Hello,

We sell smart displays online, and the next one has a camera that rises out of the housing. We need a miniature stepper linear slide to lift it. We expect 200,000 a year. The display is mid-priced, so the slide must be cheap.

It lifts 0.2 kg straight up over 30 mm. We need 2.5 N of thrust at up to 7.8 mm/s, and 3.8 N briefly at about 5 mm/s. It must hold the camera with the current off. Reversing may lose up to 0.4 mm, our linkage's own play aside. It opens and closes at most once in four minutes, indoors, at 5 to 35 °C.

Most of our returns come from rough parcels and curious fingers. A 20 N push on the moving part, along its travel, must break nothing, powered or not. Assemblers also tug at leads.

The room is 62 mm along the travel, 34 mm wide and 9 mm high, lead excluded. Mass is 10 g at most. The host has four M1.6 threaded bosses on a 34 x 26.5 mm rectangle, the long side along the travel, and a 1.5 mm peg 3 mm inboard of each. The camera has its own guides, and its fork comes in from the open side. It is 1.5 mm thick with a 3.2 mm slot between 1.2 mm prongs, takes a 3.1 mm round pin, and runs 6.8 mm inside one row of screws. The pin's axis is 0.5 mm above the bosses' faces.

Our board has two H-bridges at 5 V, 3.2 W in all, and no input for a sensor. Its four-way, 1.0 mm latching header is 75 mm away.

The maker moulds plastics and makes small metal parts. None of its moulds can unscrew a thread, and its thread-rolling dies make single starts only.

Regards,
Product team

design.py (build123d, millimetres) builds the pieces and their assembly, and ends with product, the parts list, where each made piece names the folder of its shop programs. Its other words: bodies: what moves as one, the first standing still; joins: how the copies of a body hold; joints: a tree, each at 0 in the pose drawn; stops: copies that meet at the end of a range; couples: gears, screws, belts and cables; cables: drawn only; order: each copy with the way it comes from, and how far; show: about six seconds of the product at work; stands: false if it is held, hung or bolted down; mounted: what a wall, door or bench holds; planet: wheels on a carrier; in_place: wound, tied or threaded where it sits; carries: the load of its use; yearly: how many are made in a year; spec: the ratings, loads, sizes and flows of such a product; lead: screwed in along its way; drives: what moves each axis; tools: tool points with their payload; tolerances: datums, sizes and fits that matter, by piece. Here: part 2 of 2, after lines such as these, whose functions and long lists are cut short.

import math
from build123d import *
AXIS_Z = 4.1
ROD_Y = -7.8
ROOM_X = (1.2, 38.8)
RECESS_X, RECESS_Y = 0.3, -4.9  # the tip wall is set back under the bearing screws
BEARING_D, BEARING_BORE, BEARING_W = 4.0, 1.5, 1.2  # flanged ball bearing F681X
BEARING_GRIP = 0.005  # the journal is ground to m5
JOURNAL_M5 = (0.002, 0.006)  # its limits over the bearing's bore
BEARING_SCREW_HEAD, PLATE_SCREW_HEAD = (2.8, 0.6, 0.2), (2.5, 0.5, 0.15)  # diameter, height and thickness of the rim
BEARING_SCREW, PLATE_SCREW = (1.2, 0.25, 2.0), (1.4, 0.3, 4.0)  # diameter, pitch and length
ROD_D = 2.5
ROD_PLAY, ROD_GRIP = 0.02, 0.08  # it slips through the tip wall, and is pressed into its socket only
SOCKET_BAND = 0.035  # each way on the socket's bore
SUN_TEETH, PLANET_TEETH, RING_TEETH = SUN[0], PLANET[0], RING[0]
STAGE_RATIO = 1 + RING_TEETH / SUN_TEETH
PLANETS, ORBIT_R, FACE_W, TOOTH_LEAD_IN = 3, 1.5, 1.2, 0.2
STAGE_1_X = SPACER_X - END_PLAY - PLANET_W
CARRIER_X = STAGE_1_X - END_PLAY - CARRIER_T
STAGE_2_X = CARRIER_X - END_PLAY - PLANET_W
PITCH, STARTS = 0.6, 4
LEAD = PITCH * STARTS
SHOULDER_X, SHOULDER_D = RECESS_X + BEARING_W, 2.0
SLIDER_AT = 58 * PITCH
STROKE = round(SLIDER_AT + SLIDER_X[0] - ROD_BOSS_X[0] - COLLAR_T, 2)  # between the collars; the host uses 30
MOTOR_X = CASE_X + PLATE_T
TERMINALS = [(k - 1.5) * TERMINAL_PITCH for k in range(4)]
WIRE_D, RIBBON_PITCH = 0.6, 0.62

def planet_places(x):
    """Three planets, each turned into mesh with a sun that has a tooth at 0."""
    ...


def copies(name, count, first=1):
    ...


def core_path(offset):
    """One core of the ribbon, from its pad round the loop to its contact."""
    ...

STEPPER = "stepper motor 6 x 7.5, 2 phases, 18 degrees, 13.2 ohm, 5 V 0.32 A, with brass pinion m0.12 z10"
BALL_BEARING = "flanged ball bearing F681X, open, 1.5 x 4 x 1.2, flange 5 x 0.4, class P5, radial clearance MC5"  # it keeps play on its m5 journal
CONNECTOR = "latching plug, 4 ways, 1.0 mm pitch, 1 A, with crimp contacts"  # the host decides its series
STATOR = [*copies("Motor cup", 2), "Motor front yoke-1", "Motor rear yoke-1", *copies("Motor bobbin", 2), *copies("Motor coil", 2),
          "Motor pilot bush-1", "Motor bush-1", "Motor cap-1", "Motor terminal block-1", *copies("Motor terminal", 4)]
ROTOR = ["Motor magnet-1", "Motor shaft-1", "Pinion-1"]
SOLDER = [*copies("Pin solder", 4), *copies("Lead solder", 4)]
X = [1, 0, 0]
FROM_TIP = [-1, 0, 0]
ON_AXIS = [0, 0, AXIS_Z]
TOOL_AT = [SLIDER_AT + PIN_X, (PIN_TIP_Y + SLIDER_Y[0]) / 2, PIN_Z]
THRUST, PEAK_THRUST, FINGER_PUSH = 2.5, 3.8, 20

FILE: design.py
PLANET_AT = [list(place.position) for x in (STAGE_2_X, STAGE_1_X) for place in planet_places(x)]


def forming_screw(size, kind, head):
    d, pitch, length = size
    return {"bought": f"thread-forming micro screw M{d:g}x{length:g}, {kind} head {head[0]} x {head[1]}, cross recess PH00", "material": "steel", "finish": "nickel",
            "threads": [{"male": True, "d": d, "pitch": -pitch, "from": [0, 0, 0], "to": [0, 0, -length]}]}


product = {
    "name": "Miniature stepper linear slide",
    "yearly": 200000,
    "pieces": {
        "Frame": {"folder": "frame", "material": "acetal (POM)", "finish": "black plastic"},
        "Slider": {"folder": "slider", "material": "acetal (POM)", "finish": "white plastic"},
        "Lead screw": {"folder": "lead_screw", "material": "stainless steel 303", "finish": "stainless steel"},
        "Guide rod": {"folder": "guide_rod", "material": "stainless steel 420", "finish": "polished stainless steel"},
        "Rod collar": {"folder": "rod_collar", "material": "nickel silver", "finish": "nickel"},
        "Drive bush": {"folder": "drive_bush", "material": "phosphor bronze", "finish": "bronze"},
        "Thrust washer": {"folder": "thrust_washer", "material": "stainless steel 304", "finish": "stainless steel"},
        "Gear spacer": {"folder": "gear_spacer", "material": "acetal (POM)", "finish": "white plastic"},
        "Output carrier": {"folder": "output_carrier", "material": "zinc", "finish": "zinc"},
        "Sun carrier": {"folder": "sun_carrier", "material": "acetal (POM)", "finish": "white plastic"},
        "Planet": {"folder": "planet", "material": "PA6", "finish": "#d8cfae plastic"},
        "Motor plate": {"folder": "motor_plate", "material": "stainless steel 304", "finish": "stainless steel"},
        "Terminal board": {"folder": "terminal_board", "material": "FR4", "finish": "#4f9a5c plastic"},
        "Bearing outer ring": {"bought": BALL_BEARING, "material": "steel", "finish": "steel", "grams": 0.08},
        "Bearing inner ring": {"bought": BALL_BEARING, "material": "steel", "finish": "steel", "grams": 0.018},
        "Bearing screw": forming_screw(BEARING_SCREW, "flanged", BEARING_SCREW_HEAD),
        "Plate screw": forming_screw(PLATE_SCREW, "flanged", PLATE_SCREW_HEAD),
        "Motor cup": {"bought": STEPPER, "material": "steel", "finish": "nickel", "grams": 0.2},
        "Motor front yoke": {"bought": STEPPER, "material": "steel", "finish": "nickel", "grams": 0.07},
        "Motor rear yoke": {"bought": STEPPER, "material": "steel", "finish": "nickel", "grams": 0.07},
        "Motor bobbin": {"bought": STEPPER, "material": "PBT", "finish": "black plastic", "grams": 0.02},
        "Motor coil": {"bought": STEPPER, "material": "copper", "finish": "copper", "grams": 0.14},
        "Motor bush": {"bought": STEPPER, "material": "bronze", "finish": "bronze", "grams": 0.03},
        "Motor pilot bush": {"bought": STEPPER, "material": "bronze", "finish": "bronze", "grams": 0.06},
        "Motor cap": {"bought": STEPPER, "material": "steel", "finish": "nickel", "grams": 0.06},
        "Motor terminal block": {"bought": STEPPER, "material": "PBT", "finish": "black plastic", "grams": 0.02},
        "Motor terminal": {"bought": STEPPER, "material": "brass", "finish": "tin", "grams": 0.002},
        "Motor magnet": {"bought": STEPPER, "material": "magnet", "finish": "dark grey paint", "grams": 0.16},
        "Motor shaft": {"bought": STEPPER, "material": "stainless steel", "finish": "stainless steel", "grams": 0.02},
        "Pinion": {"bought": STEPPER, "material": "brass", "finish": "brass", "grams": 0.011},
        "Pin solder": {"bought": "lead-free solder, one joint", "material": "tin", "finish": "tin", "grams": 0.001},
        "Lead solder": {"bought": "lead-free solder, one joint", "material": "tin", "finish": "tin", "grams": 0.003},
        "Resin bead": {"bought": "UV-curing resin adhesive, one drop", "material": "epoxy resin", "finish": "#c9c49a plastic", "grams": 0.014},
        "Lead potting": {"bought": "UV-curing resin adhesive, clear, one drop", "material": "epoxy resin", "finish": "clear", "grams": 0.008},
        "Plug housing": {"bought": CONNECTOR, "material": "PA6", "finish": "white plastic", "grams": 0.07},
        "Plug contact": {"bought": CONNECTOR, "material": "phosphor bronze", "finish": "tin", "grams": 0.01},
    },
    "bodies": {
        "frame": ["Frame-1"],
        "slider": ["Slider-1"],
        "screw": ["Lead screw-1", "Bearing inner ring-1", "Output carrier-1"],
        "sun carrier": ["Sun carrier-1"],
        "rotor": ROTOR,
        **{f"planet {k}": [f"Planet-{k}"] for k in range(1, 2 * PLANETS + 1)},
    },
    "joins": [
        ["Guide rod-1", "Frame-1", "press"],
        ["Drive bush-1", "Frame-1", "press"],  # knurled
        ["Bearing inner ring-1", "Lead screw-1", "press"],
        ["Bearing outer ring-1", "Frame-1", "press"],  # between crush ribs
        ["Motor cup-1", "Motor plate-1", "weld"],  # laser spots
        ["Gear spacer-1", "Frame-1", "press"],
        *[["Terminal board-1", other, "solder"] for other in (*copies("Motor terminal", 4), *SOLDER)],  # SAC305 (tin, 3% silver, 0.5% copper), no-clean flux
        ["Resin bead-1", "Motor cup-2", "glue"],
        ["Resin bead-1", "Terminal board-1", "glue"],
        ["Lead potting-1", "Terminal board-1", "glue"],
    ],
    "joints": [
        {"name": "slide", "type": "slide", "on": "frame", "moves": "slider", "at": [SLIDER_AT, ROD_Y, AXIS_Z], "axis": X, "range": [-STROKE, 0]},
        {"name": "screw", "type": "hinge", "on": "frame", "moves": "screw", "at": [SHOULDER_X, 0, AXIS_Z], "axis": X},
        {"name": "sun carrier", "type": "hinge", "on": "frame", "moves": "sun carrier", "at": [CARRIER_X, 0, AXIS_Z], "axis": X},
        {"name": "rotor", "type": "hinge", "on": "frame", "moves": "rotor", "at": [MOTOR_X, 0, AXIS_Z], "axis": X},
        *[{"name": f"planet {k + 1}", "type": "hinge", "on": "screw" if k < PLANETS else "sun carrier", "moves": f"planet {k + 1}", "at": at, "axis": X}
          for k, at in enumerate(PLANET_AT)],
    ],
    "stops": [
        {"joint": "slide", "at": -STROKE, "between": ["Slider-1", "Rod collar-1"]},
        {"joint": "slide", "at": 0, "between": ["Slider-1", "Rod collar-2"]},
    ],
    # The rotor drives and the slider follows; the list runs back from the driven axis
    "couples": [
        {"follows": "screw", "drive": "slide", "ratio": -360 / LEAD, "starts": STARTS, "between": ["Lead screw-1", "Slider-1"]},
        {"follows": "sun carrier", "drive": "screw", "ratio": STAGE_RATIO, "planet": True, "between": ["Sun carrier-1", "Planet-1"]},
        {"follows": "rotor", "drive": "sun carrier", "ratio": STAGE_RATIO, "planet": True, "between": ["Pinion-1", "Planet-4"]},
        *[{"follows": f"planet {k + 1}", "drive": "screw" if k < PLANETS else "sun carrier", "ratio": -RING_TEETH / PLANET_TEETH, "planet": True,
           "between": [f"Planet-{k + 1}", "Frame-1"]} for k in range(2 * PLANETS)],
    ],
    # With PTFE grease, at a friction of 0.1: 0.2 mN m x 23.04 x 0.8 for the gears x 0.70 for the nut x 2 pi / 2.4 mm is 6.8 N at the nut.
    # The guide is 4.8 long, 7.8 from the screw and 4.25 from the pin, which leaves 0.57: the pin stalls at 3.9 N at 1,000 pulses a second
    # (5.2 mm/s), and at 2.9 N at the top speed of 1,500 (0.15 mN m). The motor's torques are those of its size
    # At 1,000 pulses the rated thrust holds up to a friction of 0.14, and the payload is lifted up to 0.16.
    # Lost motion at the pin: 0.15 from the guide, 0.06 from the nut, 0.05 from the bearing, 0.03 from the flats and 0.03 from the gears; the host comes from one side.
    # The thread (17 degrees) doesn't lock: without current the payload asks 0.01 mN m of the rotor, whose detent gives about 0.03
    # A push of over 6 N turns the train back, which spares the gears; the host then homes again.
    "drives": [{"joint": "slide", "by": ["Motor cup-1", "Motor shaft-1"], "rated": THRUST, "peak": PEAK_THRUST, "speed": 7.8}],
    "tools": [{"on": "Slider-1", "at": TOOL_AT, "payload_kg": 0.2}],
    # Supply: 5 V from the host's two H-bridges, 0.32 A a phase (0.38 A cold), through the plug (1 A a contact) and four cores of AWG 30.
    # Cores 1 and 2 feed phase A, cores 3 and 4 phase B, each by a track of the terminal board to a motor pin.
    # There is no brake, encoder or switch: the host counts steps, homes on a collar, and stops the slide by disabling its bridges.
    # The cores are soldered on their pads and crimped in their contacts. The potting takes a pull into the board, and the bead into the can;
    "cables": [{"d": WIRE_D, "finish": "black plastic", "through": core_path(offset)} for offset in TERMINALS],
    # Gears, thread, rod and the slider's well get a PTFE grease as they go in; the grease is no piece
    "order": [
        {"put": ["Frame-1"]},
        {"put": ["Drive bush-1"], "from": X, "travel": 12},
        {"put": copies("Rod collar", 2), "from": [0, 0, 1], "travel": 10},  # each slides down its boss into its slot
        {"put": ["Slider-1"], "path": [[-2, 0, 0], [0, 0, 10]]},
        {"put": ["Guide rod-1"], "from": FROM_TIP, "travel": 43},
        {"group": "spindle", "steps": [
            {"put": ["Lead screw-1"]},
            {"put": ["Bearing outer ring-1", "Bearing inner ring-1"], "from": FROM_TIP, "travel": 4},
        ]},
        {"put": ["@spindle"], "from": FROM_TIP, "travel": 18 * LEAD, "lead": LEAD, "at": ON_AXIS},
        {"put": copies("Bearing screw", 2), "from": FROM_TIP, "travel": 5},
        {"put": ["Thrust washer-1"], "from": X, "travel": 10},
        # Each carrier takes its planets in the open, and goes down the barrel with a twist that brings the bevelled teeth into mesh
        {"group": "second stage", "steps": [
            {"put": ["Output carrier-1"]},
            {"put": copies("Planet", PLANETS), "from": X, "travel": 3},
        ]},
        {"put": ["@second stage"], "from": X, "travel": 10},
        {"group": "first stage", "steps": [
            {"put": ["Sun carrier-1"]},
            {"put": copies("Planet", PLANETS, PLANETS + 1), "from": X, "travel": 3},
        ]},
        {"put": ["@first stage"], "from": X, "travel": 8},
        {"put": ["Gear spacer-1"], "from": X, "travel": 4},  # the reducer is now shut, and is tried by turning the screw
        {"group": "motor", "steps": [
            {"put": STATOR + ROTOR},
            {"put": ["Motor plate-1"], "from": FROM_TIP, "travel": 5},
            {"put": ["Terminal board-1"], "from": [0, -1, 0], "travel": 4},
            *[{"put": [joint], "from": [0, -1, 0], "travel": 2} for joint in SOLDER],
            {"put": ["Resin bead-1"], "in_place": "poured"},
            {"put": ["Lead potting-1"], "in_place": "poured"},
        ]},
        {"put": ["@motor"], "from": X, "travel": 6},  # stepping slowly, so that the pinion finds its mesh
        {"put": copies("Plate screw", 2), "from": X, "travel": 6},
        {"put": ["Plug housing-1", *copies("Plug contact", 4)], "from": [0, 0, 1], "travel": 10},
    ],
    "show": [
        {"move": {"slide": -30}, "seconds": 3.9, "steady": True},
        {"move": {"slide": 0}, "seconds": 3.9, "steady": True},
    ],
    # These two press fits alone hold the rod, and the screw against a pull toward the motor
    "tolerances": {
        "Frame": {"features": [{"at": [ROOM_X[1], ROD_Y, AXIS_Z + (ROD_D - ROD_GRIP) / 2], "size": [-SOCKET_BAND, SOCKET_BAND]}]},
        "Lead screw": {"features": [{"at": [(BEARING_BORE + BEARING_GRIP) / 2, 0, RECESS_X + BEARING_W / 2],
                                     "size": [round(limit - BEARING_GRIP, 3) for limit in JOURNAL_M5]}]},
    },
    "stands": False,
    "mounted": ["Frame-1"],
    "carries": [{"on": ["Slider-1"], "newtons": PEAK_THRUST, "way": FROM_TIP}],
    "spec": {"grams": 9, "volts": 5, "watts": 3.2,
             "loads": [{"on": "Slider-1", "newtons": FINGER_PUSH, "way": X, "at": TOOL_AT}],
             "work": [{"drive": "slide", "by": "motor", "out": "slide", "travel": 30, "newtons": 2, "rated": THRUST}]},
}
